To: servo design team
Subject: joint motor for the robot arm programme

Our customer builds industrial robots in large numbers and reviews its suppliers every year. Any motor with the same face and shaft could replace ours. It needs an AC servo motor with a holding brake and an absolute encoder, to drive one arm joint through the customer's own reducer. Plan for 20,000 a year.

Fixed by the arm:
- Face 80 mm square, with a pilot 70 h7, 3 mm high, and four 6.6 mm holes on a 90 mm circle. Their M6 screws are driven from the motor's side.
- Plain shaft 16 h6, 35 mm usable, ending 40 mm from the face, with an M5 hole in its end. The shaft points down.
- Amplifier: three-phase, 200 V, 4.6 A continuous, 18 A peak. Brake supply 24 V ±10%. Encoder supply 5 V with a back-up cell; RS-485.
- The power lead ends in the customer's six-pole plug, which sits in a dry space.

Targets:
- 750 W: 2.39 N m at 3,000 rpm, continuously, in air of 40 °C without a fan. Peak torque 8.5 N m; top speed 6,000 rpm.
- 340 N radial load, 27 mm from the face, with 200 N thrust either way. Bearing life 10,000 h at rated speed.
- The brake holds 2.55 N m without power. The amplifier stops the arm; the brake only holds it.
- Angle resolved to 17 bits, and turns counted while the power is off.
- IP65 for the body with its leads fitted.
- At most 165 mm behind the face and 4 kg. The body stays inside a 90 mm square, except on the cable side, where it may reach 65 mm from the axis. Both leads leave toward the shaft.
- A damaged power lead is changed on the arm without opening the encoder. An 80 N pull on it mustn't reach its connections, and earth must part last.

**Design reasoning**

**What the arm asks of the shaft**

1. **Load cases.** Rated power is 2.39 N m × 314 rad/s = 750 W. With bearing centres 10 and 124.5 mm behind the face, the 340 N load puts 340 × 151.5 / 114.5 = 450 N on the front bearing and 110 N on the rear. The worst thrust is outward: 200 N, plus 90 N of preload and about 9 N of rotor weight.

2. **Bearings.** The front one is a 6004. Its equivalent load is 0.56 × 450 + 1.65 × 300 = 750 N, which with a rating of 9.4 kN gives about 11,000 h at 3,000 rpm. A 6003 would stay under 5,000 h. A retainer clamps its outer ring, so it takes thrust both ways. Inward thrust passes through the inner ring's press fit: 0.012 mm of interference grips with about 2.2 kN over the 10.4 mm of seat beside the grinding run-out. The rear 6001 floats under a wave washer, because the aluminium housing outgrows the steel shaft by about 0.1 mm over 80 K. It slides in a hardened steel liner.

**Torque in a short body**

3. **Magnets and coils.** I choose surface magnets and one coil on each tooth, with 12 slots and 10 poles. A distributed winding needs longer end turns; these stand only 5.8 mm beyond the iron. Twelve slots with eight poles would cog 24 times a turn, and more strongly; this pair cogs 60 times. A 44 mm bore and a 46 mm stack need a gap shear of 2.39 / (2π × 0.022² × 0.046) = 17 kPa, which is reasonable without a fan.

4. **Winding.** Four coils of 32 turns make a phase. I estimate 0.58 N m/A, so rated torque takes about 4.1 A and the peak, where the teeth saturate, 15.5 A, both inside the amplifier's limits. A phase has 128 × 0.125 m × 0.0172 / 0.442 mm² = 0.62 ohm, and the hot winding loses about 45 W. Ten poles mean 250 Hz at rated speed, hence 0.35 mm electrical steel.

5. **Rotor at 6,000 rpm.** Each 13.7 g magnet pulls outward with 105 N. Ten of them load the 0.2 × 46 mm glass band to 10 × 105 / (2π × 9.2) = 18 MPa. The running gap is 0.4 mm.

**Getting heat out and screws in**

6. **Frame.** An extruded 6063-T6 frame is shrunk onto the stator, 0.09 mm tight. At 160 °C its bore grows 0.23 mm and slips over. A die-cast tube would need draft along its 87 mm length and much boring. Corner grooves admit the M6 heads with about 0.2 mm to spare and still leave 3.75 mm of wall. A pin keys the stator.

7. **End housings.** Both are A380 castings on turned spigots. Long bolts from end to end would release the whole motor at once. Separate M4 screws let the bracket come off while flange and stator stay aligned. Peak torque puts only 52 N of shear on each flange screw. Their heads are sunk 0.6 mm below the mounting face.

**Holding without power**

8. **Place.** The brake sits behind the stator. In front, its leads would have to cross the stator to reach the power connections. Here the phase and brake sockets face one window.

9. **Force.** Six springs, 6 N/mm and compressed 6.35 mm, give 229 N. Two faces × 229 N × 0.35 × 24 mm = 3.8 N m. At a friction of 0.25 it still holds 2.7 N m. Ground spacers set the 0.15 mm gap and keep the armature from turning.

**Knowing the angle**

10. **Encoder.** A resolver usually falls short of 17 bits, so I use an optical code disc and read head. A magnet on the shaft's end lets the board count turns on the back-up cell.

**Leads and water**

11. **Power lead.** Under the terminal cover a two-jaw clamp grips the jacket, and two keyed plugs stand 3 mm out of the frame. The earth core lies in a loop, so it comes taut last. Changing the lead opens only this cover.

12. **Seals.** There is a lip seal on an 18 mm hardened track, and an O-ring on each spigot with 20% squeeze. Gaskets are pressed from 1 to 0.75 mm under both covers and the encoder socket. The encoder plug is an elbow, so its lead also points toward the shaft.

**How the pieces are made, at 20,000 a year**

- Flange, bracket and encoder cover: die-cast A380 with draft, and 0.5 mm of stock on turned faces.
- Frame: sawn extrusion, bored, drilled and painted with its fits masked.
- Stator and rotor sheets: progressive dies, 2.56 million of each a year, so one sheet shape per stack.
- Shaft: 42CrMo4, turned, hardened at the seal and ground between centres, with run-outs for the wheel.
- Brake yoke, hub and spacers: sintered. Armature and plate: blanked and ground flat.
- Friction disc: hot-pressed, faced and broached.
- Insulators: moulded PPS-GF40, for the hot winding. Terminal cover, clamp, bobbin and encoder base: moulded PBT-GF30 V0.
- Encoder hub and bearing liner: turned, the liner also hardened and ground.
- Grommet moulded, flat gaskets die-cut.
- Bought: bearings with C3 clearance, seals, magnets, code disc, read head, plugs and screws.

**Assembly**

1. Bond the stacks. Insulate and wind the stator, solder on its star board, and shrink the frame on.
2. Build the rotor with its magnets, band, brake hub, retainer and front bearing.
3. Stand the shaft's end on an anvil. Lift the flange onto the front bearing and screw the retainer tight.
4. Lower the frame over the rotor and screw it to the flange.
5. Slip on the finished brake, then press on the rear bearing by its inner ring. It must follow the brake: it is 28 mm across and the yoke's bore is 17. The press needs about 1.6 kN at nominal sizes, which goes down the shaft to the anvil and spares the front bearing's balls.
6. Fit wave washer, bracket, encoder and cover. Teach the encoder the magnets' angle.
7. Connect the power lead, close the terminal cover and press in the lip seal.

**Check against the brief**

- Face 80 mm, pilot 69.98 × 3 mm, four 6.6 mm holes on 90 mm, shaft 16 h6 × 35 mm ending at 40 mm, M5: met.
- 2.39 N m continuous: to be tested. I estimate the winding at 120 °C in air of 40 °C.
- 8.5 N m peak: to be tested, since the teeth saturate. The customer's plug is rated 15 A; whether it may carry short peaks of 15.5 A is still to be asked.
- 6,000 rpm: to be tested. Line EMF reaches 0.58 × 628 / √3 = 210 V, so the amplifier must weaken the field, which the customer has yet to confirm.
- Shaft loads: 340 × 22 / 402 = 19 MPa at the 16 mm step, far below 42CrMo4's endurance even with a threefold notch: met. Bearings: about 11,000 h against 10,000; grease life, close to a board at 105 °C, must still be worked out.
- Brake: 3.8 N m against 2.55, but with a friction of 0.25, springs 0.4 mm short and the gap worn to 0.3 mm, 2 × 209 N × 0.25 × 24 mm = 2.5 N m: missed. The lining must guarantee more friction. Release at 21.6 V is to be tested; at the 0.3 mm wear limit I estimate 240 N of pull against 223 N of spring, so the limit may have to drop to 0.25 mm.
- 17 bits: met in resolution by the read head. Turn count on the cell: to be tested. Accuracy is less: 0.03 mm of disc offset at the 13 mm track is 0.13° once a turn, unless the disc is centred while it is bonded.
- IP65: to be tested.
- Supplies: about 4.1 of 4.6 A continuous and 15.5 of 18 A at the peak, to be measured, as the torque per ampere is estimated; a 24 V brake coil, a 5 V encoder with RS-485: met.
- Length 149.3 of 165 mm, 57.2 of 65 mm on the cable side, 80 of 90 mm square elsewhere, both leads toward the shaft: met.
- Mass: estimated 3.5 of 4 kg, to be weighed.
- Lead change and earth last: met, the earth core having over 30 mm of slack and the live ones under 10. The 80 N pull is to be tested.

Two further weak spots stay open. The brake's square hub and notches leave about 0.9° of free play, which the customer must judge. The encoder board may reach 105 °C, the limit of its small plugs, which need a higher rating.

design.py (build123d, millimetres) builds the pieces and their assembly, and ends with product, the parts list, where each made piece names the folder of its shop programs. Its other words: bodies: what moves as one, the first standing still; joins: how the copies of a body hold; joints: a tree, each at 0 in the pose drawn; after: joints that move first; flexible: thin and springy; stops: copies that meet at the end of a range; springs: their two ends; cables: drawn only; order: each copy with the way it comes from, and how far; show: about six seconds of the product at work; stands: false if it is held, hung or bolted down; mounted: what a wall, door or bench holds; part_of: the larger machine; in_place: wound, tied or threaded where it sits; yearly: how many are made in a year; spec: the ratings, loads, sizes and flows of such a product; drives: what moves each axis; tools: tool points with their payload. Part 1 of 3:

FILE: design.py
"""AC servo motor, 750 W, 80 mm flange, with holding brake and absolute encoder. It is mounted shaft down."""
import math
from functools import cache

from build123d import *


# Heights along the axis, from the flange's mounting face
LIFT = 69.1  # the mounting face above the floor
FLANGE_T = 6
FRAME_L = 83
BRACKET_L = 38.5
GASKET_T, GASKET_SET = 1, 0.75  # free and squeezed
Z_BRACKET = FLANGE_T + FRAME_L
Z_REAR = Z_BRACKET + BRACKET_L
Z_COVER = Z_REAR + GASKET_SET

# Shop practice
STOCK = 0.5  # on cast faces that are machined
CORE_FILLET = 0.6
LEAD = 0.5  # lead-in chamfers
SLIP = 0.02  # off the radius of a spigot
PITCH = {2: 0.4, 2.5: 0.45, 3: 0.5, 4: 0.7, 5: 0.8}
CLEAR = {2: 2.4, 2.5: 2.9, 3: 3.4, 4: 4.5}
DRILL_PAST = 3  # pitches of core hole under a blind thread
COVER_THREAD, PILLAR_THREAD, YOKE_THREAD = 8.5, 4.6, 7.5  # depths

# Body section: four flats, eight lobes, and four grooves for the mounting screws; the back is like the sides
HALF, FLAT, LOBE, LOBE_R, GROOVE, GROOVE_R = 40, 22, 39.2, 1.5, 26.5, 5.5
EXTRUDED_STEP, CAST_STEP = (0.1, 0.4), (0.8, 1)  # slant and radius of the step from flat to lobe
LOBE_HOLE = (35.5, 22)
DOWEL_D, DOWEL_L, DOWEL_SLIP = 3, 8, 3.1

# Front flange: the 80 mm servo face, pilot 70 h7 x 3, four 6.6 holes on a 90 circle
CORNER_D, PILOT_R, PILOT_H, MOUNT_PCD, MOUNT_D = 108, 34.99, 3, 90, 6.6
SEAL_R, SEAL_W, WEB_R, RELIEF_R = 15, 5, 12, 18  # ISO 6194 seal 18 x 30 x 5
FRONT_BEARING, Z_FRONT_BEARING = (20, 42, 12), 4  # 6004
Z_RETAINER = Z_FRONT_BEARING + FRONT_BEARING[2]
Z_BOSS = Z_RETAINER - 0.15  # the outer ring, which may be 0.12 narrow, stands proud, so that the retainer clamps it
FRONT_BORE_R, Z_SPIGOT, SPIGOT_WALL, BOSS_R, POCKET_FLOOR, LUG_R = 35, 10.5, 3.5, 24.5, 1, 4.4
RIBS, RIB = 6, (10, 2.8, 8)
FRONT_RING, FRONT_GROOVE = (67, 1.5), (33.8, 7.2, 2)  # O-ring; its groove's root, height and width
FLANGE_SCREW, FLANGE_SCREW_SEAT, FLANGE_SCREW_BORE = (34.5, -21.5), 2.8, 8  # four M4 button heads, sunk 0.6 under the mounting face
RETAINER_R, RETAINER_T, RETAINER_SCREW_R, Z_RETAINER_SEAT, COUNTERBORE_D = 24, 3.04, 25, 3, 6

# Stator
SLOTS, SHEETS, SHEET_T, STACK = 12, 128, 0.35, 46  # both stacks are built to height, so a lot's gauge may add or save a sheet
SHEET_PITCH = STACK / SHEETS  # a sheet, its coat on both faces and its bond
Z_STACK = 27
STATOR_R, BORE_R, TOOTH_W, TOOTH_FROM, TOOTH_TO, MOUTH_W, TIP_T, SLOT_R = 36, 22, 5.6, 23.3, 32.2, 2.6, 0.8, 0.5
SHRINK_FIT = 0.09  # on the diameter: the frame goes on at 160 C, and 80 K of warming in use leave 0.024
STATOR_PIN, Z_STATOR_PIN, PIN_IN_NOTCH, CLOCK_NOTCH = (2, 6), 71, 1, (2.1, 1.3)  # a pin through the frame clocks and keys the stack
LINER_T, CAP_T, WEDGE_T, WEDGE_W = 0.25, 2.5, 0.36, 5.8  # liners stand out as far as the caps: 2.5 of creepage from copper to iron
INSULATOR_H, INSULATOR_RING = 6.5, (33.45, 34.75)
COIL_FROM, COIL_TO, COIL_END, WIRE_D = 24, 31.9, 3.3, 0.75  # 32 turns in four layers fill 65% of a coil side's 26 mm2
NEEDLE_LANE = 2.2  # stays free between two coils for the winding needle
BOARD_T, SHIELD_R = 1.6, (26.5, 33.3)
Z_STAR = Z_STACK + STACK + INSULATOR_H
STAR_R, STAR_HOLE_R, COIL_PAD_R, COIL_PAD_TURN, COIL_HOLE = 35, 18, 25, 7.5, 1.1
PHASES, PHASE_PITCH, PHASE_ROWS, PHASE_HOLE = "UWV", 3.81, (31.5, 27.5), 1.5

# Frame
REGISTER_R, REGISTER_L = 38, 4
REAR_RING, REAR_GROOVE = (74, 1), (37.2, FRAME_L + 1.2, 1.3)
FRONT_THREAD, REAR_THREAD = 10.5, 13  # depths of the M4 holes for flange and bracket
WINDOW_X, Z_WINDOW, WINDOW, WINDOW_R = 1.5, 82.5, (22, 8.5), 2
PHASE_X, PHASE_SOCKET, BRAKE_X, BRAKE_SOCKET = 5.5, (12.4, 5.2), -5.8, (6.2, 4.2)  # both sockets face the window
MOUTH_Y, SOCKET_DEEP, SOCKET_WALL, NOSE_L, GRIP_L, CORE_ENTRY = 33.5, 7, 0.6, 5.5, 9.5, 2  # and their plugs stand out of it
Z_PLUGS = Z_STAR + BOARD_T + PHASE_SOCKET[1] / 2
EARTH_X, Z_EARTH, EARTH_WASHER_T = 16, 83.5, 0.4
LUG_Y = HALF + EARTH_WASHER_T

# Rotor
POLES, MAGNET_SEAT, MAGNET_R, MAGNET_W, NIB_H, BAND_T = 10, 17.4, 21.4, 10.4, 0.7, 0.2
CORE_BORE, CORE_PLAY, RING_R, RING_T = 22, 0.1, 20, 3.04
KEY_W, KEY_DEPTH, KEYWAY_H, CORE_KEY_L, HUB_KEY_L = 5, 3, 2.3, 40, 10  # DIN 6885 A

# Rear bracket, from its front face
BODY_DRAFT = 0.8
PAD_X, PAD_Y, PAD_R = -17, 43, 3  # the raised face on the cable side
PAD_POCKET, PAD_POCKET_AT, PAD_PIN_AT = (30, 3, 10), (3, -39.2), (22, -36)
TIE_SEAT, TIE_POCKET_R = 33.5, 4.4
ROOM_R, BRAKE_FLOOR, FLOOR_T, REAR_POCKET_R, YOKE_SEAT, YOKE_LEAD = 36.8, 31, 3.5, 35.3, 3, 1
REAR_BEARING, Z_REAR_BEARING, WAVE_GAP, WAVE = (12, 28, 8), 120.5, 1.2, (27.6, 21.6, 0.4)  # 6001
SEAT_END = Z_REAR_BEARING + REAR_BEARING[2] + WAVE_GAP - Z_BRACKET
BUSH_R, BUSH_L, BUSH_PRESS, BUSH_CLOSES = 16, 9.5, 0.05, 0.035  # the bearing's steel liner; its bore closes to 28 H6 when it is pressed in
NOSE_R, NOSE_END, NOSE_HOLE_R = 19.5, 42.5, 10

# Brake
# Holding: 2 faces x 229 N x 24 mm give 3.8 N m at the lining's friction of 0.35, and the rated 2.55 still at 0.25 with springs 0.4 short.
# Release: at 120 C and 21.6 V the coil pulls 470 N over the new gap, 310 N over 0.25 and 240 N over the wear limit of 0.3.
BRAKE_R, BRAKE_BORE_R, BRAKE_CIRCLE, YOKE_H, YOKE_PLAY, YOKE_BEVEL = 34, 8.5, 29.7, 22, 0.08, 0.4
COIL_GROOVE, GROOVE_DEPTH, LEAD_SLOT, LEAD_PITCH, LEAD_Y = (15.5, 25.5), 17, 5.4, 2.5, 31.2
AIR_GAP, ARMATURE_T, DISC_T = 0.15, 4.6, 3  # spacer and armature +-0.01, disc +-0.02: a new gap is 0.11 to 0.19
PLATE_R, PLATE_T, PLATE_BORE_R = 34.5, 2.5, 21.5
SPACER_D, SPACER_BORE, NOTCH_W = 6.2, 3.2, 6.35
SPACER_L = AIR_GAP + ARMATURE_T + DISC_T
SPRING_D, SPRING_WIRE, SPRING_COILS, POCKET_D, POCKET_DEPTH = 5.2, 0.9, 14, 5.5, 17
SPRING_FITTED, SPRING_FREE = POCKET_DEPTH + AIR_GAP, 23.5  # 6 N/mm, 38 N each
DISC_R, LINING_R, DISC_RELIEF, DISC_BOSS_R, DISC_BOSS_H, DISC_STOCK = 26, 22, 0.3, 20.3, 5, 0.3
HUB_AF, HUB_CORNER, HUB_BORE, HUB_L, HUB_BEVEL, Z_HUB = 26, 3, 15, 9, 0.8, 82.5
HUB_PLAY = 0.1  # with that of the notches, 0.9 degrees of backlash
CLIP_T, CLIP_GROOVE = 1, (7.15, Z_HUB + HUB_L, 1.1)  # DIN 471 15 x 1; its groove's root, height and width
BOBBIN_T, BOBBIN_H = 0.9, GROOVE_DEPTH - 0.6
EAR_AT, EAR_T = (-13, -27.5), 1.5  # the screw of the brake's socket
Z_YOKE = Z_BRACKET + BRAKE_FLOOR - YOKE_H
Z_ARMATURE = Z_YOKE - AIR_GAP - ARMATURE_T
Z_DISC = Z_ARMATURE - DISC_T
Z_PLATE = Z_DISC - PLATE_T
Z_BOBBIN = Z_YOKE + GROOVE_DEPTH - BOBBIN_H

# Encoder
Z_ENCODER_HUB, STUB_D, STUB_FLAT, SET_SCREW_Z = 131.5, 8, 3.5, 3
ENCODER_HUB = [(8, 6), (10.5, 7.2), (5.98, 8.4)]  # radius and top of body, shelf and pilot
CODE_DISC, COUNT_MAGNET_T = (30, 12, 1), 2
Z_SHAFT_END = Z_ENCODER_HUB + ENCODER_HUB[2][1] - COUNT_MAGNET_T
BASE_H, BASE_WALL, PILLAR_R, PILLAR_D = 14.5, 1.6, 23.5, 6
ENCODER_BOARD_R, ENCODER_BOARD_FLAT, CODE_TRACK_R = 27, 21.5, 13
HEADER_X, HEADER_Y, BOARD_PLUG = 3, 20.8, (2, 2.8)  # the mouth of the board's header (JST SH pattern), and the length and height of what stands out of it
READ_HEAD, HEAD_NOSE, HEAD_SCREWS, HEAD_HEADER_AT = (18, 8, 2.8), (7, 6, 2.4), 13, (15, 4.2)
HEAD_LEAD_D, HEAD_LEAD_ENTRY = 1.6, 1
Z_ENCODER_BOARD = Z_REAR + BASE_H

# Shaft: 16 h6 x 35 with a DIN 332 M5 end hole. Each step: diameter, and the height at which it ends
SHAFT_OUT, END_THREAD = 40, 12
SHAFT_STEPS = [(16, -5), (18, Z_FRONT_BEARING), (20.012, Z_RETAINER), (24, Z_STACK - RING_T), (CORE_BORE + 0.04, Z_STACK + STACK + RING_T),
               (19, Z_HUB), (HUB_BORE - 0.02, Z_HUB + HUB_L + 3), (14.8, Z_REAR_BEARING), (12.01, Z_ENCODER_HUB), (STUB_D - 0.02, Z_SHAFT_END)]
COLLAR = 3  # the thickest step
GROUND_STEPS = (0, 1, 2, 4, 6, 8, 9)
UNDERCUT_STEPS, UNDERCUT = (2, 4, 6, 8, 9), (1.3, 0.2)  # run-out for the wheel
SHAFT_LEAD, FLAT_L = 0.3, 3.6
KEY_SEATS = [(CORE_BORE / 2, Z_STACK + STACK / 2, CORE_KEY_L), (HUB_BORE / 2, Z_HUB + HUB_L / 2 - 1.5, HUB_KEY_L)]  # radius, middle, length

# Encoder cover, from its sealing face
COVER_H, COVER_FLANGE, CAP_R, COVER_WALL, COVER_INSET = 21, 6, 34, 2, 0.3
SOCKET_X, SOCKET_Z, SOCKET_Y, SOCKET_BOSS, SOCKET_HOLE = -16.2, 13, 38.2, (23, 19.5), 8.5
SOCKET_PLATE, SOCKET_SCREWS, SOCKET_T, SOCKET_L, SOCKET_THREAD = (22, 12.4), (17.5, 7.6), 3, 5.5, 4.6
SOCKET_SEAT = 1.3  # under the two screws that keep the socket on the cover when the plug is off
ELBOW_T, ELBOW_W, ELBOW_AXIS, NUT_D, NUT_FROM, NUT_TO = 2.5, 12, 8.3, 13.6, 5.5, 15
ELBOW_PANEL, ELBOW_TAB, NUT_FLUTES = (6, 4.5, 0.25), (1.8, 1.2), 16

# Terminal cover, about the line of its screws
BOX_X, Z_BOX, BOX_W, BOX_BELOW, BOX_ABOVE, BOX_H, BOX_WALL = 4.5, 72.7, 34, 13, 19.5, 14.5, 2
BOX_ROOM_TOP, BOX_SLOT = 14.5, (25, 1.8)  # an inner wall seals on the frame, below the bracket's seam
BOX_CORNERS, BOX_BEVEL, BOX_SCREWS, BOX_SEAT, SCALLOP_R = (2, 5.5), 1.5, 28, 7, 3.6

# Cables and what sits on them
POWER_D, POWER_AXIS, GROMMET_W = 7, 6.5, 9.6
GROMMET_SQUEEZE, GROMMET_BORE, GROMMET_NECK, GROMMET_COLLAR = 0.3, 6.8, BOX_WALL + 0.2, 1.5
Z_CLAMP, CLAMP, CLAMP_POCKET, CLAMP_SCREWS, CLAMP_BAR_T, CLAMP_ARCH_R = 66.5, (19, 5.6), (7.4, 2.4, 2.4), 13, 3.3, 5.3
CLAMP_H, CLAMP_SQUEEZE, CLAMP_RIB = GASKET_SET + POWER_AXIS, 0.3, 0.25  # each jaw squeezes the jacket, and its rib bites deeper
SIGNAL_D, PHASE_CORE_D, BRAKE_CORE_D = 5, 1.8, 1.3
LUG_T, LUG_L, LUG_BARREL, LUG_AXIS, LUG_TURN = 0.6, 7.5, 3.8, 1.2, 235
PLUG_L, PLUG_PITCH, PLUG_ENTRY = 29, (3.81, 5.08), 4
PLUG_BLOCK, PLUG_NOSE = (17, 17, 13), (14, 11.5)
CUFF_L, SLEEVE_L, MARKER_L = 6, 30.5, 10

UP = (Align.CENTER, Align.CENTER, Align.MIN)
DOWN = (Align.CENTER, Align.CENTER, Align.MAX)
OUTWARD = (Align.MIN, Align.CENTER)


def turn(point, angle):
    c, s = math.cos(math.radians(angle)), math.sin(math.radians(angle))
    return (point[0] * c - point[1] * s, point[0] * s + point[1] * c)


def around(point, count, start=0):
    return [turn(point, start + 360 * k / count) for k in range(count)]


TIE_AT = around((LOBE_HOLE[0], -LOBE_HOLE[1]), 4)
FLANGE_SCREW_AT = around(FLANGE_SCREW, 4)
COVER_SCREW_AT = around(LOBE_HOLE, 4)
DOWEL_AT = COVER_SCREW_AT[1]
LOBE_PIN_AT = TIE_AT + COVER_SCREW_AT[::2]
MOUNT_AT = around((MOUNT_PCD / 2, 0), 4, 45)
RETAINER_AT = around((RETAINER_SCREW_R, 0), 3, 90)
SPACER_AT = around((BRAKE_CIRCLE, 0), 3, 90)
YOKE_SCREW_AT = around((BRAKE_CIRCLE, 0), 3, 30)
YOKE_DOWEL_AT = turn((BRAKE_CIRCLE, 0), 105)
SPRING_AT = around((BRAKE_CIRCLE, 0), 6)
PILLAR_AT = around((PILLAR_R, 0), 3, 90)
COIL_LEAD_AT = [turn((COIL_PAD_R, 0), side * COIL_PAD_TURN) for side in (-1, 1)]
PHASE_AT = [(PHASE_X + (k - 1) * PHASE_PITCH, -PHASE_ROWS[k % 2]) for k in range(3)]
BRAKE_LEAD_X = [BRAKE_X + side * LEAD_PITCH / 2 for side in (-1, 1)]
HEAD_SCREW_AT = [(side * HEAD_SCREWS / 2, CODE_TRACK_R) for side in (-1, 1)]
SOCKET_SCREW_AT = [(SOCKET_X + i * SOCKET_SCREWS[0] / 2, SOCKET_Z + j * SOCKET_SCREWS[1] / 2) for i in (-1, 1) for j in (-1, 1)]
SOCKET_FIXING_AT = [(SOCKET_X + side * SOCKET_SCREWS[0] / 2, SOCKET_Z) for side in (-1, 1)]
CLAMP_TAP_AT = [(BOX_X + side * CLAMP_SCREWS / 2, Z_CLAMP - FLANGE_T) for side in (-1, 1)]
FRAME_TAP_AT = [(BOX_X - BOX_SCREWS / 2, Z_BOX - FLANGE_T), (BOX_X + BOX_SCREWS / 2, Z_BOX - FLANGE_T), (EARTH_X, Z_EARTH - FLANGE_T)]

# Turned profiles as (radius, height), each from the end at which the tool enters
FLANGE_PILOT = [(PILOT_R - LEAD, -PILOT_H), (PILOT_R, LEAD - PILOT_H), (PILOT_R, 0), (CORNER_D / 2 + 1, 0)]
FLANGE_SPIGOT = [(FRONT_BORE_R - SLIP - LEAD, Z_SPIGOT), (FRONT_BORE_R - SLIP, Z_SPIGOT - LEAD), (FRONT_BORE_R - SLIP, FLANGE_T), (CORNER_D / 2 + 1, FLANGE_T)]
SEAL_SEAT = [(SEAL_R + 0.3, -PILOT_H), (SEAL_R, 0.7 - PILOT_H), (SEAL_R, SEAL_W - PILOT_H), (WEB_R, SEAL_W - PILOT_H)]
FRONT_SEAT = [(FRONT_BEARING[1] / 2 + LEAD, Z_BOSS), (FRONT_BEARING[1] / 2, Z_BOSS - LEAD), (FRONT_BEARING[1] / 2, Z_FRONT_BEARING), (RELIEF_R, Z_FRONT_BEARING),
              (RELIEF_R - LEAD, Z_FRONT_BEARING - LEAD), (WEB_R, Z_FRONT_BEARING - LEAD), (WEB_R, SEAL_W - PILOT_H)]
FRAME_BORE = [(STATOR_R + LEAD, FRAME_L + REGISTER_L), (STATOR_R, FRAME_L + REGISTER_L - LEAD), (STATOR_R, Z_STACK - FLANGE_T), (FRONT_BORE_R, Z_STACK - FLANGE_T)]
FRAME_MOUTH = [(FRONT_BORE_R + 0.4, 0), (FRONT_BORE_R, 1)]
FRAME_SPIGOT = [(REGISTER_R - SLIP - LEAD, FRAME_L + REGISTER_L), (REGISTER_R - SLIP, FRAME_L + REGISTER_L - LEAD), (REGISTER_R - SLIP, FRAME_L), (HALF + 9, FRAME_L)]
BRACKET_REGISTER = [(REGISTER_R + 0.3, 0), (REGISTER_R, 0.8), (REGISTER_R, REGISTER_L + LEAD), (STATOR_R, REGISTER_L + LEAD)]
REAR_SEAT = [(BRAKE_R + YOKE_LEAD, BRAKE_FLOOR - YOKE_SEAT), (BRAKE_R, BRAKE_FLOOR - YOKE_SEAT + YOKE_LEAD), (BRAKE_R, BRAKE_FLOOR), (BUSH_R + LEAD, BRAKE_FLOOR),
             (BUSH_R, BRAKE_FLOOR + LEAD), (BUSH_R, SEAT_END), (NOSE_HOLE_R, SEAT_END), (NOSE_HOLE_R, NOSE_END + 1)]
BRACKET_NOSE = [(NOSE_R - LEAD, NOSE_END), (NOSE_R, NOSE_END - LEAD), (NOSE_R, BRACKET_L), (HALF + 12, BRACKET_L)]
HUB_OUTSIDE = [(ENCODER_HUB[0][0] - SHAFT_LEAD, 0), (ENCODER_HUB[0][0], SHAFT_LEAD), ENCODER_HUB[0], (ENCODER_HUB[1][0], ENCODER_HUB[0][1]), ENCODER_HUB[1]]
HUB_PILOT = [(ENCODER_HUB[2][0] - SHAFT_LEAD, ENCODER_HUB[2][1]), (ENCODER_HUB[2][0], ENCODER_HUB[2][1] - SHAFT_LEAD), (ENCODER_HUB[2][0], ENCODER_HUB[1][1]), ENCODER_HUB[1]]


def shaft_profile(grind=0.0):
    """From the output end to the encoder end; grind is the stock left on the ground steps."""
    points, start = [], -SHAFT_OUT
    for k, (d, end) in enumerate(SHAFT_STEPS):
        extra = grind * (k in GROUND_STEPS)
        r, lead = d / 2 + extra, (LEAD if k < 2 else SHAFT_LEAD) + extra
        if k < COLLAR:
            points += [(r - lead, start), (r, start + lead), (r, end)]
        elif k == COLLAR:
            points += [(r, start), (r, end)]
        else:
            drop = min(lead, r - SHAFT_STEPS[k + 1][0] / 2) if k + 1 < len(SHAFT_STEPS) else lead
            points += [(r, start), (r, end - lead), (r - drop, end)]
        start = end
    return [p for p, before in zip(points, [(0, 0)] + points) if math.dist(p, before) > 1e-6]


def bush_profiles(grind=0.0):
    """The bearing liner's outside, from the end that goes in first, and its bore, from the other; grind is the stock left on both."""
    outer, inner = BUSH_R + BUSH_PRESS / 2 + grind, (REAR_BEARING[1] + BUSH_CLOSES) / 2 - grind
    lead = LEAD + grind
    return [(outer - lead, BUSH_L), (outer, BUSH_L - lead), (outer, 0)], [(inner + lead, 0), (inner, lead), (inner, BUSH_L)]


def undercuts():
    """Root radius and lower edge of the relief groove at each ground shoulder."""
    return [(SHAFT_STEPS[k][0] / 2 - UNDERCUT[1], SHAFT_STEPS[k][1] - UNDERCUT[0] if k < COLLAR else SHAFT_STEPS[k - 1][1]) for k in UNDERCUT_STEPS]


def slot_corners():
    """One stator slot about +X, from its mouth round to its mouth."""
    half = 180 / SLOTS
    side = [(BORE_R - 1, MOUTH_W / 2), (BORE_R + TIP_T, MOUTH_W / 2), turn((TOOTH_FROM, -TOOTH_W / 2), half), turn((TOOTH_TO, -TOOTH_W / 2), half)]
    return [(x, -y) for x, y in side] + [(TOOTH_TO / math.cos(math.radians(half)), 0)] + side[::-1]


def rotor_corners():
    """Ten magnet seats with a nib between each two."""
    y = MAGNET_W / 2 + 0.1
    seat = [(MAGNET_SEAT + NIB_H, -y), (MAGNET_SEAT, -y), (MAGNET_SEAT, y), (MAGNET_SEAT + NIB_H, y)]
    return [turn(p, 360 * k / POLES) for k in range(POLES) for p in seat]


# Shared sketches and cutters

def half_section(points, blend=(), radius=1):
    """A profile to revolve, with the corners listed in blend rounded."""
    with BuildSketch() as sketch:
        Polygon(*points, align=None)
        if blend:
            fillet([v for v in sketch.vertices() if any(math.dist((v.X, v.Y), points[k]) < 1e-6 for k in blend)], radius)
    return Plane.XZ * sketch.sketch


def ring_section(inner, outer, low, high):
    return half_section([(inner, low), (outer, low), (outer, high), (inner, high)])


def bore_section(points, blend=()):
    return half_section([*points, (0, points[-1][1]), (0, points[0][1])], blend)


def facing_section(points, beyond):
    """All that lies beyond a turned end and its shoulder."""
    return half_section([(0, beyond), (0, points[0][1]), *points, (points[-1][0], beyond)])


def body_section(pad=False):
    """The frame's outline; with pad that of bracket and cover, raised on the cable side."""
    slant, blend = CAST_STEP if pad else EXTRUDED_STEP
    eighth = [((HALF, FLAT), blend), ((LOBE, FLAT + slant), blend), ((LOBE, GROOVE), LOBE_R)]
    quarter = eighth + [((GROOVE, GROOVE), GROOVE_R)] + [(p[::-1], r) for p, r in eighth[::-1]]
    corners = [(turn(p, angle), r) for angle in (270, 0, 90, 180) for p, r in quarter]
    if pad:
        corners = [((GROOVE, -PAD_Y), PAD_R)] + corners[3:-2] + [((PAD_X - 2, -LOBE), blend), ((PAD_X, -PAD_Y), PAD_R)]
    with BuildSketch() as sketch:
        Polygon(*[p for p, _ in corners], align=None)
        for point, radius in corners:
            fillet(sketch.vertices().sort_by_distance((*point, 0))[0], radius)
    return sketch.sketch


def box_section():
    """The terminal cover's outline."""
    with BuildSketch() as sketch:
        with Locations((0, (BOX_ABOVE - BOX_BELOW) / 2)):
            Rectangle(BOX_W, BOX_ABOVE + BOX_BELOW)
        fillet(sketch.vertices().group_by(Axis.Y)[-1], BOX_CORNERS[1])
        fillet(sketch.vertices().group_by(Axis.Y)[0], BOX_CORNERS[0])
    return sketch.sketch


def box_room():
    with BuildSketch() as sketch:
        with Locations((0, BOX_ROOM_TOP)):
            RectangleRounded(BOX_W - 2 * BOX_WALL, BOX_ROOM_TOP + BOX_BELOW - BOX_WALL, 1.2, align=(Align.CENTER, Align.MAX))
        with GridLocations(BOX_SCREWS + 4, 0, 2, 1):
            SlotCenterToCenter(4, 2 * SCALLOP_R + 3, mode=Mode.SUBTRACT)
    return sketch.sketch


def box_slot():
    """Cores out the terminal cover's upper end."""
    with BuildSketch() as sketch:
        with Locations((0, (BOX_ROOM_TOP + BOX_ABOVE) / 2)):
            SlotOverall(*BOX_SLOT)
    return sketch.sketch


def tie_pockets():
    """Room for the bracket screws' heads, open toward the lobe's corner."""
    with BuildSketch() as sketch:
        with PolarLocations(0, 4):
            with Locations((LOBE_HOLE[0] - TIE_POCKET_R, TIE_POCKET_R - LOBE_HOLE[1])):
                RectangleRounded(15, 15, TIE_POCKET_R, align=(Align.MIN, Align.MAX))
    return sketch.sketch


def pad_pocket():
    """Cores out the raised cable side of bracket and cover."""
    with BuildSketch() as sketch:
        with Locations(PAD_POCKET_AT):
            SlotOverall(*PAD_POCKET[:2])
    return sketch.sketch


def keyed_bore(d, play=0.0):
    with BuildSketch() as sketch:
        Circle((d + play) / 2)
        RectangleRounded(d / 2 + KEYWAY_H, KEY_W + 0.04, 0.25, align=OUTWARD)
    return sketch.sketch


def tapped(d, depth):
    """A blind thread with its core hole, going down from the origin."""
    with BuildPart() as hole:
        Cylinder(d / 2, depth, align=DOWN)
        Cylinder((d - PITCH[d]) / 2, depth + DRILL_PAST * PITCH[d], align=DOWN)
    return hole.part


def cored(section, depth, taper):
    """A drafted pocket with a rounded floor."""
    with BuildPart() as pocket:
        extrude(section, depth, taper=taper)
        fillet(pocket.edges().group_by(Axis.Z)[-1 if depth > 0 else 0], CORE_FILLET)
    return pocket.part


def crown(outline, top, bevel):
    """The chamfered end of a sintered piece; a land keeps the punch's edge blunt."""
    with BuildPart() as end:
        with BuildSketch(Plane.XY.offset(top - bevel)):
            add(outline)
            offset(amount=-0.2)
        extrude(amount=bevel, taper=45)
    return end.part


def at_height(points, z, flip=False):
    return [Location((x, y, z), (180 * flip, 0, 0)) for x, y in points]


# Housings

@cache
def front_flange_casting():
    low, web, floor = -PILOT_H - STOCK, SEAL_W - PILOT_H - STOCK, POCKET_FLOOR
    seat, rim = FRONT_BEARING[1] / 2 - STOCK, FRONT_BORE_R - SPIGOT_WALL
    with BuildPart() as casting:
        with BuildSketch(Plane.XY.offset(-STOCK)) as plate:
            Rectangle(2 * HALF, 2 * HALF)
            Circle(CORNER_D / 2, mode=Mode.INTERSECT)
            fillet(plate.vertices(), 2)
        extrude(amount=FLANGE_T + 2 * STOCK, taper=2)
        Cylinder(PILOT_R - 1, 3 * FLANGE_T, mode=Mode.SUBTRACT)
        # pilot, spigot and bearing boss, cored out between them
        revolve(half_section([(SEAL_R - 0.4, low), (PILOT_R + 0.4, low), (PILOT_R + 0.6, -STOCK), (FRONT_BORE_R + 0.7, FLANGE_T + STOCK),
                              (FRONT_BORE_R + 0.5, Z_SPIGOT + STOCK), (rim, Z_SPIGOT + STOCK), (rim - 0.6, floor), (BOSS_R + 0.7, floor), (BOSS_R, Z_BOSS + STOCK),
                              (seat + 0.25, Z_BOSS + STOCK), (seat - 0.3, Z_FRONT_BEARING + 0.3), (WEB_R - 0.4, Z_FRONT_BEARING + 0.3),
                              (WEB_R - 0.7, web), (SEAL_R - 0.8, web)], blend=(6, 7, 10, 13)), Axis.Z)
        with BuildSketch(Plane.XY.offset(floor - 0.5)):
            with Locations(*RETAINER_AT):
                Circle(LUG_R)
        extrude(amount=Z_BOSS + STOCK - floor + 0.5, taper=2)
        with BuildSketch(Plane.XY.offset(floor - 0.5)):
            with PolarLocations((BOSS_R + rim) / 2, RIBS):
                Rectangle(*RIB[:2])
        extrude(amount=RIB[2], taper=3)
    return casting.part


def make_front_flange():
    gap = FRONT_BORE_R - SPIGOT_WALL - 1
    with BuildPart() as flange:
        add(front_flange_casting())
        revolve(facing_section(FLANGE_PILOT, -PILOT_H - 2), Axis.Z, mode=Mode.SUBTRACT)
        revolve(facing_section([(gap, Z_BOSS), (gap, Z_SPIGOT), *FLANGE_SPIGOT], Z_BOSS + 2), Axis.Z, mode=Mode.SUBTRACT)
        revolve(bore_section(FRONT_SEAT + SEAL_SEAT[-2::-1]), Axis.Z, mode=Mode.SUBTRACT)
        root, z, width = FRONT_GROOVE
        revolve(ring_section(root, FRONT_BORE_R, z, z + width), Axis.Z, mode=Mode.SUBTRACT)
        with Locations(*MOUNT_AT):
            Hole(MOUNT_D / 2)
        with Locations(*at_height(FLANGE_SCREW_AT, 0, flip=True)):
            CounterBoreHole(CLEAR[4] / 2, FLANGE_SCREW_BORE / 2, FLANGE_SCREW_SEAT)
        with Locations(DOWEL_AT):
            Hole(DOWEL_SLIP / 2)
        with Locations(*at_height(RETAINER_AT, -PILOT_H, flip=True)):
            CounterBoreHole(CLEAR[3] / 2, COUNTERBORE_D / 2, PILOT_H + Z_RETAINER_SEAT)
    return flange.part


def frame_section():
    """The extruded profile."""
    with BuildSketch() as sketch:
        add(body_section())
        Circle(FRONT_BORE_R - STOCK, mode=Mode.SUBTRACT)
    return sketch.sketch


def make_stator_frame():
    with BuildPart() as frame:
        extrude(frame_section(), FRAME_L + REGISTER_L)
        revolve(facing_section(FRAME_SPIGOT, FRAME_L + REGISTER_L + 2), Axis.Z, mode=Mode.SUBTRACT)
        revolve(bore_section(FRAME_BORE + FRAME_MOUTH[::-1]), Axis.Z, mode=Mode.SUBTRACT)
        root, z, width = REAR_GROOVE
        revolve(ring_section(root, REGISTER_R, z, z + width), Axis.Z, mode=Mode.SUBTRACT)
        # window for the plugs; M3 for the terminal cover and the earth screw, M2.5 for the cable clamp; the stator's pin
        with BuildSketch(Plane.XZ):
            with Locations((WINDOW_X, Z_WINDOW - FLANGE_T)):
                RectangleRounded(*WINDOW, WINDOW_R)
            with Locations(*FRAME_TAP_AT):
                Circle(3 / 2)
            with Locations(*CLAMP_TAP_AT):
                Circle(2.5 / 2)
            with Locations((0, Z_STATOR_PIN - FLANGE_T)):
                Circle(STATOR_PIN[0] / 2)
        extrude(amount=HALF, mode=Mode.SUBTRACT)
        with Locations(*at_height(FLANGE_SCREW_AT, 0, flip=True)):
            add(tapped(4, FRONT_THREAD), mode=Mode.SUBTRACT)
        with Locations(*at_height(TIE_AT, FRAME_L)):
            add(tapped(4, REAR_THREAD), mode=Mode.SUBTRACT)
        with Locations(*at_height([DOWEL_AT], 0, flip=True), *at_height([DOWEL_AT], FRAME_L)):
            Cylinder(DOWEL_D / 2, DOWEL_L / 2 + 1, align=DOWN, mode=Mode.SUBTRACT)
    return frame.part


@cache
def rear_bracket_casting():
    seat, ledge, floor, top = BUSH_R - STOCK, BRAKE_FLOOR - YOKE_SEAT, BRAKE_FLOOR + FLOOR_T, BRACKET_L + STOCK
    with BuildPart() as casting:
        extrude(Plane.XY.offset(-STOCK) * body_section(pad=True), BRACKET_L + 2 * STOCK)
        draft(casting.faces().filter_by(Axis.Z, reverse=True), Plane.XY.offset(-STOCK), BODY_DRAFT)
        # pocket under the encoder, round the bearing's nose
        revolve(half_section([(NOSE_R + 0.9, floor), (REAR_POCKET_R - 0.3, floor), (REAR_POCKET_R, top), (NOSE_R + 0.6, top)], blend=(0, 1)), Axis.Z, mode=Mode.SUBTRACT)
        revolve(bore_section([(NOSE_R + 0.6, top), (NOSE_R + 0.4, NOSE_END + STOCK)]), Axis.Z)
        with BuildSketch(Plane.XY.offset(floor)):
            with PolarLocations(PILLAR_R - 1.5, 3, 90):
                SlotCenterToCenter(3, 7)
        extrude(amount=top - floor, taper=3)
        # brake room and bearing seat
        revolve(bore_section([(REGISTER_R - 0.4, -STOCK), (REGISTER_R - 0.7, REGISTER_L), (ROOM_R, REGISTER_L), (ROOM_R - 0.7, ledge - 1), (BRAKE_R + 1.2, ledge),
                              (BRAKE_R - 0.4, ledge), (BRAKE_R - 0.7, BRAKE_FLOOR - STOCK), (seat + 0.25, BRAKE_FLOOR - STOCK), (seat - 0.3, SEAT_END - STOCK),
                              (NOSE_HOLE_R - 0.4, SEAT_END - STOCK), (NOSE_HOLE_R - 0.7, NOSE_END + STOCK)], blend=(6, 8)), Axis.Z, mode=Mode.SUBTRACT)
        # core pins lighten the lobes
        with Locations(*at_height(LOBE_PIN_AT, -STOCK)):
            Cone(2.15, 1.7, 12, align=UP, mode=Mode.SUBTRACT)
        with Locations((*PAD_PIN_AT, -STOCK)):
            Cone(2.85, 2.15, 22, align=UP, mode=Mode.SUBTRACT)
        with Locations(*at_height(COVER_SCREW_AT, top)):
            Cone(1.25, 1.5, 9, align=DOWN, mode=Mode.SUBTRACT)
        add(cored(Plane.XY.offset(top) * pad_pocket(), -PAD_POCKET[2], 2), mode=Mode.SUBTRACT)
        extrude(Plane.XY.offset(TIE_SEAT) * tie_pockets(), top - TIE_SEAT, taper=-3, mode=Mode.SUBTRACT)
        add(box_relief(), mode=Mode.SUBTRACT)
    return casting.part


def box_relief():
    """The scallop in the bracket's raised face that the terminal cover's upper end lies in."""
    high = Z_BOX + BOX_ABOVE + 1 - Z_BRACKET
    with BuildPart() as relief:
        with BuildSketch(Plane.XY.offset(-STOCK)):
            with Locations((BOX_X, 0.1 - HALF)):
                Rectangle(BOX_W + 1, 8, align=(Align.CENTER, Align.MAX))
        extrude(amount=high + STOCK, taper=2)
        fillet(relief.edges().group_by(Axis.Z)[-1].filter_by(Axis.Y), high)
    return relief.part


def make_rear_bracket():
    with BuildPart() as bracket:
        add(rear_bracket_casting())
        split(bisect_by=Plane.XY)
        revolve(facing_section(BRACKET_NOSE, NOSE_END + 2), Axis.Z, mode=Mode.SUBTRACT)
        revolve(bore_section(BRACKET_REGISTER), Axis.Z, mode=Mode.SUBTRACT)
        revolve(bore_section(REAR_SEAT), Axis.Z, mode=Mode.SUBTRACT)
        with Locations(*TIE_AT):
            Hole(CLEAR[4] / 2)
        with Locations(*YOKE_SCREW_AT):
            Hole(CLEAR[3] / 2)
        with Locations(YOKE_DOWEL_AT):
            Hole(DOWEL_SLIP / 2)
        with Locations((*YOKE_DOWEL_AT, BRAKE_FLOOR)):
            Cone(DOWEL_SLIP / 2 + YOKE_LEAD, DOWEL_SLIP / 2, YOKE_LEAD, align=UP, mode=Mode.SUBTRACT)
        with Locations(*at_height(COVER_SCREW_AT, BRACKET_L)):
            add(tapped(4, COVER_THREAD), mode=Mode.SUBTRACT)
        with Locations(*at_height(PILLAR_AT, BRACKET_L)):
            add(tapped(2.5, PILLAR_THREAD), mode=Mode.SUBTRACT)
        with Locations(DOWEL_AT):
            Cylinder(DOWEL_SLIP / 2, DOWEL_L / 2 + 1, align=UP, mode=Mode.SUBTRACT)
    return bracket.part


def make_bearing_liner():
    """The floating bearing slides in hardened steel."""
    outside, bore = bush_profiles()
    with BuildPart() as liner:
        revolve(half_section(outside + bore), Axis.Z)
    return liner.part


def socket_core():
    """The side core that opens the connector boss."""
    with BuildPart() as core:
        with BuildSketch(Plane.XZ.offset(22)):
            with Locations((SOCKET_X, SOCKET_Z)):
                Circle(SOCKET_HOLE / 2 - 0.5)
        extrude(amount=18, taper=-2)
    return core.part


def cover_room():
    with BuildPart() as room:
        inner, top = CAP_R - COVER_WALL, COVER_H - COVER_WALL
        revolve(half_section([(0, -2), (inner + 1.5, -2), (inner + 1.2, 2.5), (inner, COVER_FLANGE - 2), (inner - 0.65, top), (0, top)], blend=(4,)), Axis.Z)
    return room.part


def cover_pockets():
    with BuildPart() as pockets:  # under the raised side and the connector boss
        add(cored(pad_pocket(), COVER_FLANGE - COVER_WALL, 3))
        with Locations(TIE_AT[3]):
            Cone(2.4, 2, COVER_FLANGE + 0.5, align=UP)
    return pockets.part


@cache
def encoder_cover_casting():
    with BuildPart() as casting:
        with BuildSketch():
            add(body_section(pad=True))
            offset(amount=-COVER_INSET)
        extrude(amount=COVER_FLANGE)
        draft(casting.faces().filter_by(Axis.Z, reverse=True), Plane.XY, 2)
        fillet(casting.edges().group_by(Axis.Z)[-1], 0.4)
        revolve(half_section([(0, COVER_FLANGE), (CAP_R + 0.8, COVER_FLANGE), (CAP_R, COVER_FLANGE + 0.8), (CAP_R - 0.6, COVER_H), (0, COVER_H)], blend=(2, 3), radius=2), Axis.Z)
        with BuildPart() as boss:
            with BuildSketch():
                with Locations((SOCKET_X, -SOCKET_Y - 0.8)):
                    RectangleRounded(SOCKET_BOSS[0], 22, 1.5, align=(Align.CENTER, Align.MIN))
            extrude(amount=SOCKET_BOSS[1], taper=1.2)
            fillet(boss.edges().group_by(Axis.Z)[-1], 0.8)
        # pilot lip
        revolve(bore_section([(REAR_POCKET_R - 0.7, -2), (REAR_POCKET_R - 0.35, -1.4), (REAR_POCKET_R - 0.25, 0)]), Axis.Z)
        add(cover_room(), mode=Mode.SUBTRACT)
        add(socket_core(), mode=Mode.SUBTRACT)
        add(cover_pockets(), mode=Mode.SUBTRACT)
    return casting.part


def make_encoder_cover():
    with BuildPart() as cover:
        add(encoder_cover_casting())
        with Locations(*COVER_SCREW_AT):
            Hole(CLEAR[4] / 2)
        with Locations(Plane.XZ.offset(SOCKET_Y)):
            with Locations((SOCKET_X, COVER_FLANGE + 0.3)):
                Box(SOCKET_BOSS[0] + 2, COVER_H, 2, align=(Align.CENTER, Align.MIN, Align.MIN), mode=Mode.SUBTRACT)
            with Locations(*SOCKET_SCREW_AT, *SOCKET_FIXING_AT):
                add(tapped(2, SOCKET_THREAD), mode=Mode.SUBTRACT)
    return cover.part


def cover_gasket_section():
    with BuildSketch() as sketch:
        add(body_section(pad=True))
        offset(amount=-0.6)
        add(tie_pockets(), mode=Mode.SUBTRACT)
        Circle(REAR_POCKET_R, mode=Mode.SUBTRACT)
        with Locations(*COVER_SCREW_AT):
            Circle(4.2 / 2, mode=Mode.SUBTRACT)
    return sketch.sketch


def make_cover_gasket():
    with BuildPart() as gasket:
        extrude(cover_gasket_section(), GASKET_T)
    return gasket.part


def grommet_section(grow=0.0):
    """A round-topped slot that widens toward the cover's rim, for draft."""
    r, low = GROMMET_W / 2 + grow, -min(grow, GROMMET_SQUEEZE)
    with BuildSketch() as sketch:
        with BuildLine():
            Polyline((-r, POWER_AXIS), (-r - 0.3, low), (r + 0.3, low), (r, POWER_AXIS))
            ThreePointArc((r, POWER_AXIS), (0, POWER_AXIS + r), (-r, POWER_AXIS))
        make_face()
    return sketch.sketch


def make_terminal_cover():
    with BuildPart() as cover:
        extrude(box_section(), BOX_H, taper=1)
        chamfer(cover.edges().group_by(Axis.Z)[-1], BOX_BEVEL)
        with BuildSketch(Plane.XY.offset(BOX_SEAT)):
            with GridLocations(BOX_SCREWS + 4, 0, 2, 1):
                SlotCenterToCenter(4, 2 * SCALLOP_R - 0.4)
        extrude(amount=BOX_H - BOX_SEAT, taper=-3.5, mode=Mode.SUBTRACT)
        for room in (box_room(), box_slot()):
            add(cored(room, BOX_H - BOX_WALL, 1), mode=Mode.SUBTRACT)
        extrude(Plane.XZ.offset(BOX_BELOW - BOX_WALL - 1) * grommet_section(), BOX_WALL + 2, mode=Mode.SUBTRACT)
        with GridLocations(BOX_SCREWS, 0, 2, 1):
            Cone(CLEAR[3] / 2 + 0.1, CLEAR[3] / 2, BOX_SEAT, align=UP, mode=Mode.SUBTRACT)
    return cover.part


def terminal_gasket_section():
    with BuildSketch() as sketch:
        add(box_section())
        add(box_room(), mode=Mode.SUBTRACT)
        with GridLocations(BOX_SCREWS, 0, 2, 1):
            Circle(CLEAR[3] / 2, mode=Mode.SUBTRACT)
    return sketch.sketch


def make_terminal_gasket():
    with BuildPart() as gasket:
        extrude(terminal_gasket_section(), GASKET_T)
    return gasket.part


def make_grommet():
    with BuildPart() as grommet:
        extrude(grommet_section(GROMMET_SQUEEZE), GROMMET_NECK)  # the cover squeezes this neck onto the cable
        extrude(grommet_section(1), -GROMMET_COLLAR)  # collar inside the wall
        extrude(Plane.XY.offset(GROMMET_NECK) * grommet_section(0.7), 1)  # lip outside the wall; the rubber strips off the mould
        with Locations((0, POWER_AXIS)):
            Hole(GROMMET_BORE / 2)
    return grommet.part


def clamp_seat(z):
    """The cable's bed in a jaw, along Y at that height, with a rib across it."""
    r, end = POWER_D / 2, CLAMP[1] / 2 + 1
    with BuildPart() as seat:
        with BuildSketch(Plane.XY.offset(z)):
            Polygon((0, -end), (r, -end), (r, -0.6), (r - CLAMP_RIB, -0.2), (r - CLAMP_RIB, 0.2), (r, 0.6), (r, end), (0, end), align=None)
        revolve(axis=Axis((0, 0, z), (0, 1, 0)))
    return seat.part


def clamp_pocket():
    """Cores out the base under the cable's bed."""
    with BuildSketch() as sketch:
        SlotOverall(*CLAMP_POCKET[:2])
    return cored(sketch.sketch, CLAMP_POCKET[2], 2)


def make_cable_clamp_base():
    with BuildPart() as base:
        with BuildSketch():
            RectangleRounded(*CLAMP, 2.5)
        extrude(amount=CLAMP_H, taper=1)
        add(clamp_seat(CLAMP_H + CLAMP_SQUEEZE), mode=Mode.SUBTRACT)
        add(clamp_pocket(), mode=Mode.SUBTRACT)
        with GridLocations(CLAMP_SCREWS, 0, 2, 1):
            Cone(CLEAR[2.5] / 2 - 0.1, CLEAR[2.5] / 2, CLAMP_H, align=UP, mode=Mode.SUBTRACT)
    return base.part


def make_cable_clamp_bar():
    with BuildPart() as bar:
        with BuildSketch():
            RectangleRounded(*CLAMP, 2.5)
        extrude(amount=CLAMP_ARCH_R, taper=1)
        with BuildSketch(Plane.XZ):
            Rectangle(CLAMP[0] + 2, 2 * CLAMP_BAR_T)
            with Locations((0, -CLAMP_SQUEEZE)):
                Circle(CLAMP_ARCH_R)
        extrude(amount=CLAMP[1], both=True, mode=Mode.INTERSECT)
        add(clamp_seat(-CLAMP_SQUEEZE), mode=Mode.SUBTRACT)
        with GridLocations(CLAMP_SCREWS, 0, 2, 1):
            Cone(CLEAR[2.5] / 2 - 0.05, CLEAR[2.5] / 2, CLAMP_BAR_T, align=UP, mode=Mode.SUBTRACT)
    return bar.part


def retainer_section():
    with BuildSketch() as sketch:
        Circle(RETAINER_R)
        with Locations(*RETAINER_AT):
            Circle(4.8)
        fillet([v for v in sketch.vertices() if abs(math.hypot(v.X, v.Y) - RETAINER_R) < 1e-3 and abs(v.Y) > 1e-3], 2)
        Circle(RELIEF_R, mode=Mode.SUBTRACT)
    return sketch.sketch


def make_bearing_retainer():
    with BuildPart() as retainer:
        extrude(retainer_section(), RETAINER_T)
        with Locations(*RETAINER_AT):  # M3
            Hole(3 / 2)
    return retainer.part


# Stator

def slot_section():
    with BuildSketch() as sketch:
        Polygon(*slot_corners(), align=None)
        fillet([v for v in sketch.vertices() if v.X > BORE_R], SLOT_R)
    return sketch.sketch


def clock_notch():
    wide, deep = CLOCK_NOTCH
    with BuildSketch() as sketch:
        with Locations((0, deep - STATOR_R)):
            RectangleRounded(wide, deep + 0.6, 0.25, align=(Align.CENTER, Align.MAX))
    return sketch.sketch


def make_stator_lamination():
    with BuildPart() as sheet:
        with BuildSketch():
            Circle(STATOR_R + SHRINK_FIT / 2)
            Circle(BORE_R, mode=Mode.SUBTRACT)
            add(clock_notch(), mode=Mode.SUBTRACT)
            with PolarLocations(0, SLOTS, 180 / SLOTS):
                add(slot_section(), mode=Mode.SUBTRACT)
        extrude(amount=SHEET_T)
    return sheet.part


def make_slot_liner():
    with BuildPart() as liner:
        with BuildSketch() as paper:
            add(slot_section())
            offset(paper.face(), -LINER_T, mode=Mode.SUBTRACT)
            Rectangle(BORE_R + TIP_T + 2, MOUTH_W + 0.1, align=OUTWARD, mode=Mode.SUBTRACT)
        extrude(amount=STACK + 2 * CAP_T)
    return liner.part


def make_slot_wedge():
    """Folded to a T: its head laps the liner's lips and shuts the mouth, and its stem parts the two coils."""
    tip, root = slot_corners()[-2], slot_corners()[-3]
    front, y = tip[0] + LINER_T + 0.01, WEDGE_W / 2
    edge = front + (y - tip[1]) * (root[0] - tip[0]) / (root[1] - tip[1])
    half = [(front, tip[1]), (edge, y), (edge + WEDGE_T, y), (front + WEDGE_T, tip[1]), (front + WEDGE_T, WEDGE_T / 2), (COIL_TO / math.cos(math.pi / SLOTS), WEDGE_T / 2)]
    with BuildPart() as wedge:
        with BuildSketch():
            Polygon(*[(x, -y) for x, y in half], *half[::-1], align=None)
        extrude(amount=STACK / 2 + CAP_T + COIL_END, both=True)
    return wedge.part


def make_end_insulator():
    inner, outer = INSULATOR_RING
    with BuildPart() as insulator:
        revolve(half_section([(inner, 0), (outer, 0), (outer - 0.1, INSULATOR_H), (inner + 0.1, INSULATOR_H)]), Axis.Z)
        with BuildSketch():  # a cap on each tooth
            with PolarLocations(BORE_R + 1, SLOTS):
                Rectangle(inner - BORE_R - 0.5, TOOTH_W, align=OUTWARD)
        extrude(amount=CAP_T, taper=5)
        with BuildSketch():  # fences keep the turns out of the bore
            with PolarLocations(BORE_R + 0.4, SLOTS):
                Rectangle(COIL_FROM - BORE_R - 0.4, TOOTH_W, align=OUTWARD)
        extrude(amount=CAP_T + COIL_END + 0.3, taper=1)
    return insulator.part


def make_stator_coil():
    """The turns on one tooth as one body, about the middle of the stack, with both its leads."""
    long = STACK + 2 * CAP_T
    with BuildPart() as coil:
        for x in (COIL_FROM, COIL_TO):
            with BuildSketch(Plane.YZ.offset(x)):
                RectangleRounded(2 * x * math.tan(math.pi / SLOTS) - NEEDLE_LANE / math.cos(math.pi / SLOTS), long + 2 * COIL_END, 2.5)
        loft()
        with BuildSketch(Plane.YZ):
            Rectangle(TOOTH_W + 2 * LINER_T, long)
        extrude(amount=STATOR_R, mode=Mode.SUBTRACT)
        with Locations(*at_height(COIL_LEAD_AT, long / 2 + 1)):
            Cylinder(WIRE_D / 2, INSULATOR_H - CAP_T + BOARD_T - 0.3, align=UP)
    return coil.part


def make_board_shield():
    """Insulates the end turns from the star board's outer tracks."""
    return make_tube(2 * SHIELD_R[1], 2 * SHIELD_R[0], LINER_T)


def make_star_board():
    with BuildPart() as board:
        with BuildSketch():
            Circle(STAR_R)
            Circle(STAR_HOLE_R, mode=Mode.SUBTRACT)
            with PolarLocations(0, SLOTS):
                with Locations(*COIL_LEAD_AT):
                    Circle(COIL_HOLE / 2, mode=Mode.SUBTRACT)
            with Locations(*PHASE_AT):
                Circle(PHASE_HOLE / 2, mode=Mode.SUBTRACT)
        extrude(amount=BOARD_T)
    return board.part


# Rotor

def make_shaft():
    with BuildPart() as shaft:
        revolve(bore_section(shaft_profile()), Axis.Z)
        for root, z in undercuts():
            revolve(ring_section(root, root + 1, z, z + UNDERCUT[0]), Axis.Z, mode=Mode.SUBTRACT)
        root, z, width = CLIP_GROOVE
        revolve(ring_section(root, root + 1, z, z + width), Axis.Z, mode=Mode.SUBTRACT)
        for r, z, length in KEY_SEATS:
            with BuildSketch(Plane.YZ.offset(r - KEY_DEPTH)):
                with Locations((0, z)):
                    SlotOverall(length, KEY_W, rotation=90)
            extrude(amount=2 * KEY_W, mode=Mode.SUBTRACT)
        with Locations((STUB_FLAT + 1, 0, Z_ENCODER_HUB + SET_SCREW_Z)):
            Box(2, STUB_D, FLAT_L, mode=Mode.SUBTRACT)
        with Locations(*at_height([(0, 0)], -SHAFT_OUT, flip=True)):
            add(tapped(5, END_THREAD), mode=Mode.SUBTRACT)
        # 60 degree centres for grinding
        revolve(bore_section([(3, -SHAFT_OUT), (2, 1.73 - SHAFT_OUT)]), Axis.Z, mode=Mode.SUBTRACT)
        with Locations((0, 0, SHAFT_STEPS[-1][1])):
            Cone(0, 1.5, 2.6, align=DOWN, mode=Mode.SUBTRACT)
    return shaft.part


def make_rotor_lamination():
    with BuildPart() as sheet:
        with BuildSketch() as outline:
            Polygon(*rotor_corners(), align=None)
            fillet(outline.vertices(), SLOT_R / 2)
            add(keyed_bore(CORE_BORE, CORE_PLAY), mode=Mode.SUBTRACT)
        extrude(amount=SHEET_T)
    return sheet.part


def make_balance_ring():
    with BuildPart() as ring:
        Cylinder(RING_R, RING_T, align=UP)
        revolve(bore_section([(CORE_BORE / 2 + SHAFT_LEAD, 0), (CORE_BORE / 2, SHAFT_LEAD), (CORE_BORE / 2, RING_T)]), Axis.Z, mode=Mode.SUBTRACT)
    return ring.part


def make_magnet():
    with BuildPart() as magnet:
        with BuildSketch() as loaf:
            Circle(MAGNET_R)
            with Locations((MAGNET_SEAT, 0)):
                Rectangle(5, MAGNET_W, align=OUTWARD, mode=Mode.INTERSECT)
            chamfer(loaf.vertices().group_by(Axis.X)[0], 0.2)
        extrude(amount=STACK)
    return magnet.part


def make_tube(outer, inner, length):
    with BuildPart() as tube:
        Cylinder(outer / 2, length, align=UP)
        Hole(inner / 2)
    return tube.part


def make_rotor_band():
    return make_tube(2 * (MAGNET_R + BAND_T), 2 * MAGNET_R, STACK)


def make_key(length):
    with BuildPart() as key:
        with BuildSketch(Plane.YZ):
            SlotOverall(length, KEY_W, rotation=90)
        extrude(amount=KEY_W)
    return key.part

# Brake

def yoke_groove_section():
    with BuildSketch() as sketch:
        Circle(COIL_GROOVE[1])
        with Locations((BRAKE_X, 0)):
            Rectangle(LEAD_SLOT, BRAKE_R + 1, align=(Align.CENTER, Align.MAX))
        Circle(COIL_GROOVE[0], mode=Mode.SUBTRACT)
    return sketch.sketch


def make_brake_yoke():
    """The pole faces lie at z = 0."""
    with BuildPart() as yoke:
        with BuildSketch() as outline:
            Circle(BRAKE_R - YOKE_PLAY)
        extrude(amount=YOKE_H - YOKE_BEVEL)
        add(crown(outline.sketch, YOKE_H, YOKE_BEVEL))
        Hole(BRAKE_BORE_R)
        extrude(yoke_groove_section(), GROOVE_DEPTH, mode=Mode.SUBTRACT)
        with Locations(*SPRING_AT):
            Cylinder(POCKET_D / 2, POCKET_DEPTH, align=UP, mode=Mode.SUBTRACT)
        with Locations(*at_height(SPACER_AT, 0, flip=True), *at_height(YOKE_SCREW_AT, YOKE_H)):
            add(tapped(3, YOKE_THREAD), mode=Mode.SUBTRACT)
        with Locations((*YOKE_DOWEL_AT, YOKE_H)):
            Cylinder(DOWEL_D / 2, DOWEL_L / 2 + 1, align=DOWN, mode=Mode.SUBTRACT)
    return yoke.part


def make_brake_bobbin():
    inner, outer = COIL_GROOVE[0] + 0.1, COIL_GROOVE[1] - 0.2
    core = inner + BOBBIN_T + 0.1
    with BuildPart() as bobbin:
        revolve(half_section([(inner + 0.15, 0), (outer - 0.05, 0), (outer, BOBBIN_T), (core, BOBBIN_T + 0.2), (core, BOBBIN_H - BOBBIN_T - 0.2),
                              (outer, BOBBIN_H - BOBBIN_T), (outer - 0.05, BOBBIN_H), (inner - 0.02, BOBBIN_H)], blend=(3, 4), radius=0.4), Axis.Z)
    return bobbin.part


def make_brake_coil():
    inner, outer = COIL_GROOVE[0] + BOBBIN_T + 0.2, COIL_GROOVE[1] - 0.6
    with BuildPart() as coil:
        revolve(ring_section(inner, outer, BOBBIN_T + 0.2, BOBBIN_H - BOBBIN_T - 0.2), Axis.Z)
        fillet(coil.edges().filter_by(GeomType.CIRCLE), 0.5)
        with BuildSketch(Plane.XZ.offset(outer - 3)):  # both leads, sleeved, and potted with the coil
            with Locations(*[(x, BOBBIN_H / 2) for x in BRAKE_LEAD_X]):
                Circle(0.6)
        extrude(amount=COIL_GROOVE[1] + 3 - outer)
    return coil.part


def lead_notch():
    """The way of the coil's leads through armature and plate."""
    with BuildSketch() as sketch:
        with Locations((BRAKE_X, -LEAD_Y - 3)):
            SlotCenterToCenter(6, NOTCH_W, rotation=90)
    return sketch.sketch


def armature_section():
    with BuildSketch() as sketch:
        Circle(BRAKE_R + 0.4)
        with PolarLocations(BRAKE_CIRCLE + 2.8, 3, 90):
            SlotCenterToCenter(6, NOTCH_W, mode=Mode.SUBTRACT)
        with Locations((0, 2)):
            add(lead_notch(), mode=Mode.SUBTRACT)
        fillet([v for v in sketch.vertices() if math.hypot(v.X, v.Y) > BRAKE_R and abs(v.Y) > 1e-3], 2.4)
        Circle(BRAKE_BORE_R, mode=Mode.SUBTRACT)
    return sketch.sketch


def make_brake_armature():
    with BuildPart() as armature:
        extrude(armature_section(), ARMATURE_T)
    return armature.part


def brake_plate_section():
    with BuildSketch() as sketch:
        Circle(PLATE_R)
        add(lead_notch(), mode=Mode.SUBTRACT)
        fillet([v for v in sketch.vertices() if math.hypot(v.X, v.Y) > BRAKE_R and abs(v.Y) > 1e-3], 1.4)
        Circle(PLATE_BORE_R, mode=Mode.SUBTRACT)
        with Locations(*SPACER_AT):
            Circle(CLEAR[3] / 2, mode=Mode.SUBTRACT)
    return sketch.sketch


def make_brake_plate():
    with BuildPart() as plate:
        extrude(brake_plate_section(), PLATE_T)
        with Locations(EAR_AT):  # M2
            Hole(2 / 2)
    return plate.part


def hub_square(play=0.0):
    with BuildSketch() as sketch:
        RectangleRounded(HUB_AF + play, HUB_AF + play, HUB_CORNER, rotation=45)
    return sketch.sketch


@cache
def friction_disc_pressing():
    """Only the outer ring of each face bears."""
    top, web = DISC_T + DISC_STOCK, DISC_T - DISC_RELIEF
    with BuildPart() as disc:
        revolve(bore_section([(DISC_BOSS_R - 0.15, -DISC_BOSS_H), (DISC_BOSS_R, DISC_RELIEF), (LINING_R - DISC_RELIEF, DISC_RELIEF), (LINING_R + DISC_STOCK, -DISC_STOCK),
                              (DISC_R - 0.1, -DISC_STOCK), (DISC_R, top), (LINING_R + DISC_STOCK, top), (LINING_R - DISC_RELIEF, web)]), Axis.Z)
        extrude(Plane.XY.offset(web) * hub_square(-2 * DISC_STOCK), -web - DISC_BOSS_H, taper=-1, mode=Mode.SUBTRACT)
        extrude(Plane.XY.offset(-DISC_BOSS_H) * hub_square(HUB_PLAY + 2 * LEAD), 2 * LEAD, taper=45, mode=Mode.SUBTRACT)
    return disc.part


def make_friction_disc():
    """Both faces are turned, since they set the air gap with the spacers; the square is broached."""
    with BuildPart() as disc:
        add(friction_disc_pressing())
        split(bisect_by=Plane.XY.offset(DISC_T), keep=Keep.BOTTOM)
        revolve(ring_section(LINING_R - 1, DISC_R + 1, -1, 0), Axis.Z, mode=Mode.SUBTRACT)
        extrude(hub_square(HUB_PLAY), DISC_BOSS_H + 1, both=True, mode=Mode.SUBTRACT)
    return disc.part


def make_brake_hub():
    """A bonded slip fit on its key, under a circlip, so that the sintered steel bears no hoop stress."""
    with BuildPart() as hub:
        extrude(hub_square(), HUB_L - HUB_BEVEL)
        add(crown(hub_square(), HUB_L, HUB_BEVEL))
        extrude(keyed_bore(HUB_BORE), HUB_L, mode=Mode.SUBTRACT)
        Cone(HUB_BORE / 2 + SHAFT_LEAD, HUB_BORE / 2 - SHAFT_LEAD, 2 * SHAFT_LEAD, align=UP, mode=Mode.SUBTRACT)
    return hub.part


def make_brake_spacer():
    return make_tube(SPACER_D, SPACER_BORE, SPACER_L)


def make_brake_spring():
    return make_tube(SPRING_D, SPRING_D - 2 * SPRING_WIRE, SPRING_FITTED)


# Encoder

def make_encoder_hub():
    with BuildPart() as hub:
        revolve(half_section([(STUB_D / 2, SHAFT_LEAD), (STUB_D / 2 + SHAFT_LEAD, 0), *HUB_OUTSIDE, *HUB_PILOT[-2::-1], (STUB_D / 2, ENCODER_HUB[2][1])]), Axis.Z)
        with BuildSketch(Plane.YZ):  # M3
            with Locations((0, SET_SCREW_Z)):
                Circle(3 / 2)
        extrude(amount=ENCODER_HUB[0][0] + 1, mode=Mode.SUBTRACT)
    return hub.part


def make_code_disc():
    with BuildPart() as disc:
        add(make_tube(*CODE_DISC))
        chamfer(disc.edges().filter_by(GeomType.CIRCLE), 0.15)
    return disc.part


def make_count_magnet():
    with BuildPart() as magnet:
        Cylinder(STUB_D / 2 - 0.03, COUNT_MAGNET_T, align=UP)
        chamfer(magnet.edges().filter_by(GeomType.CIRCLE), 0.2)
    return magnet.part
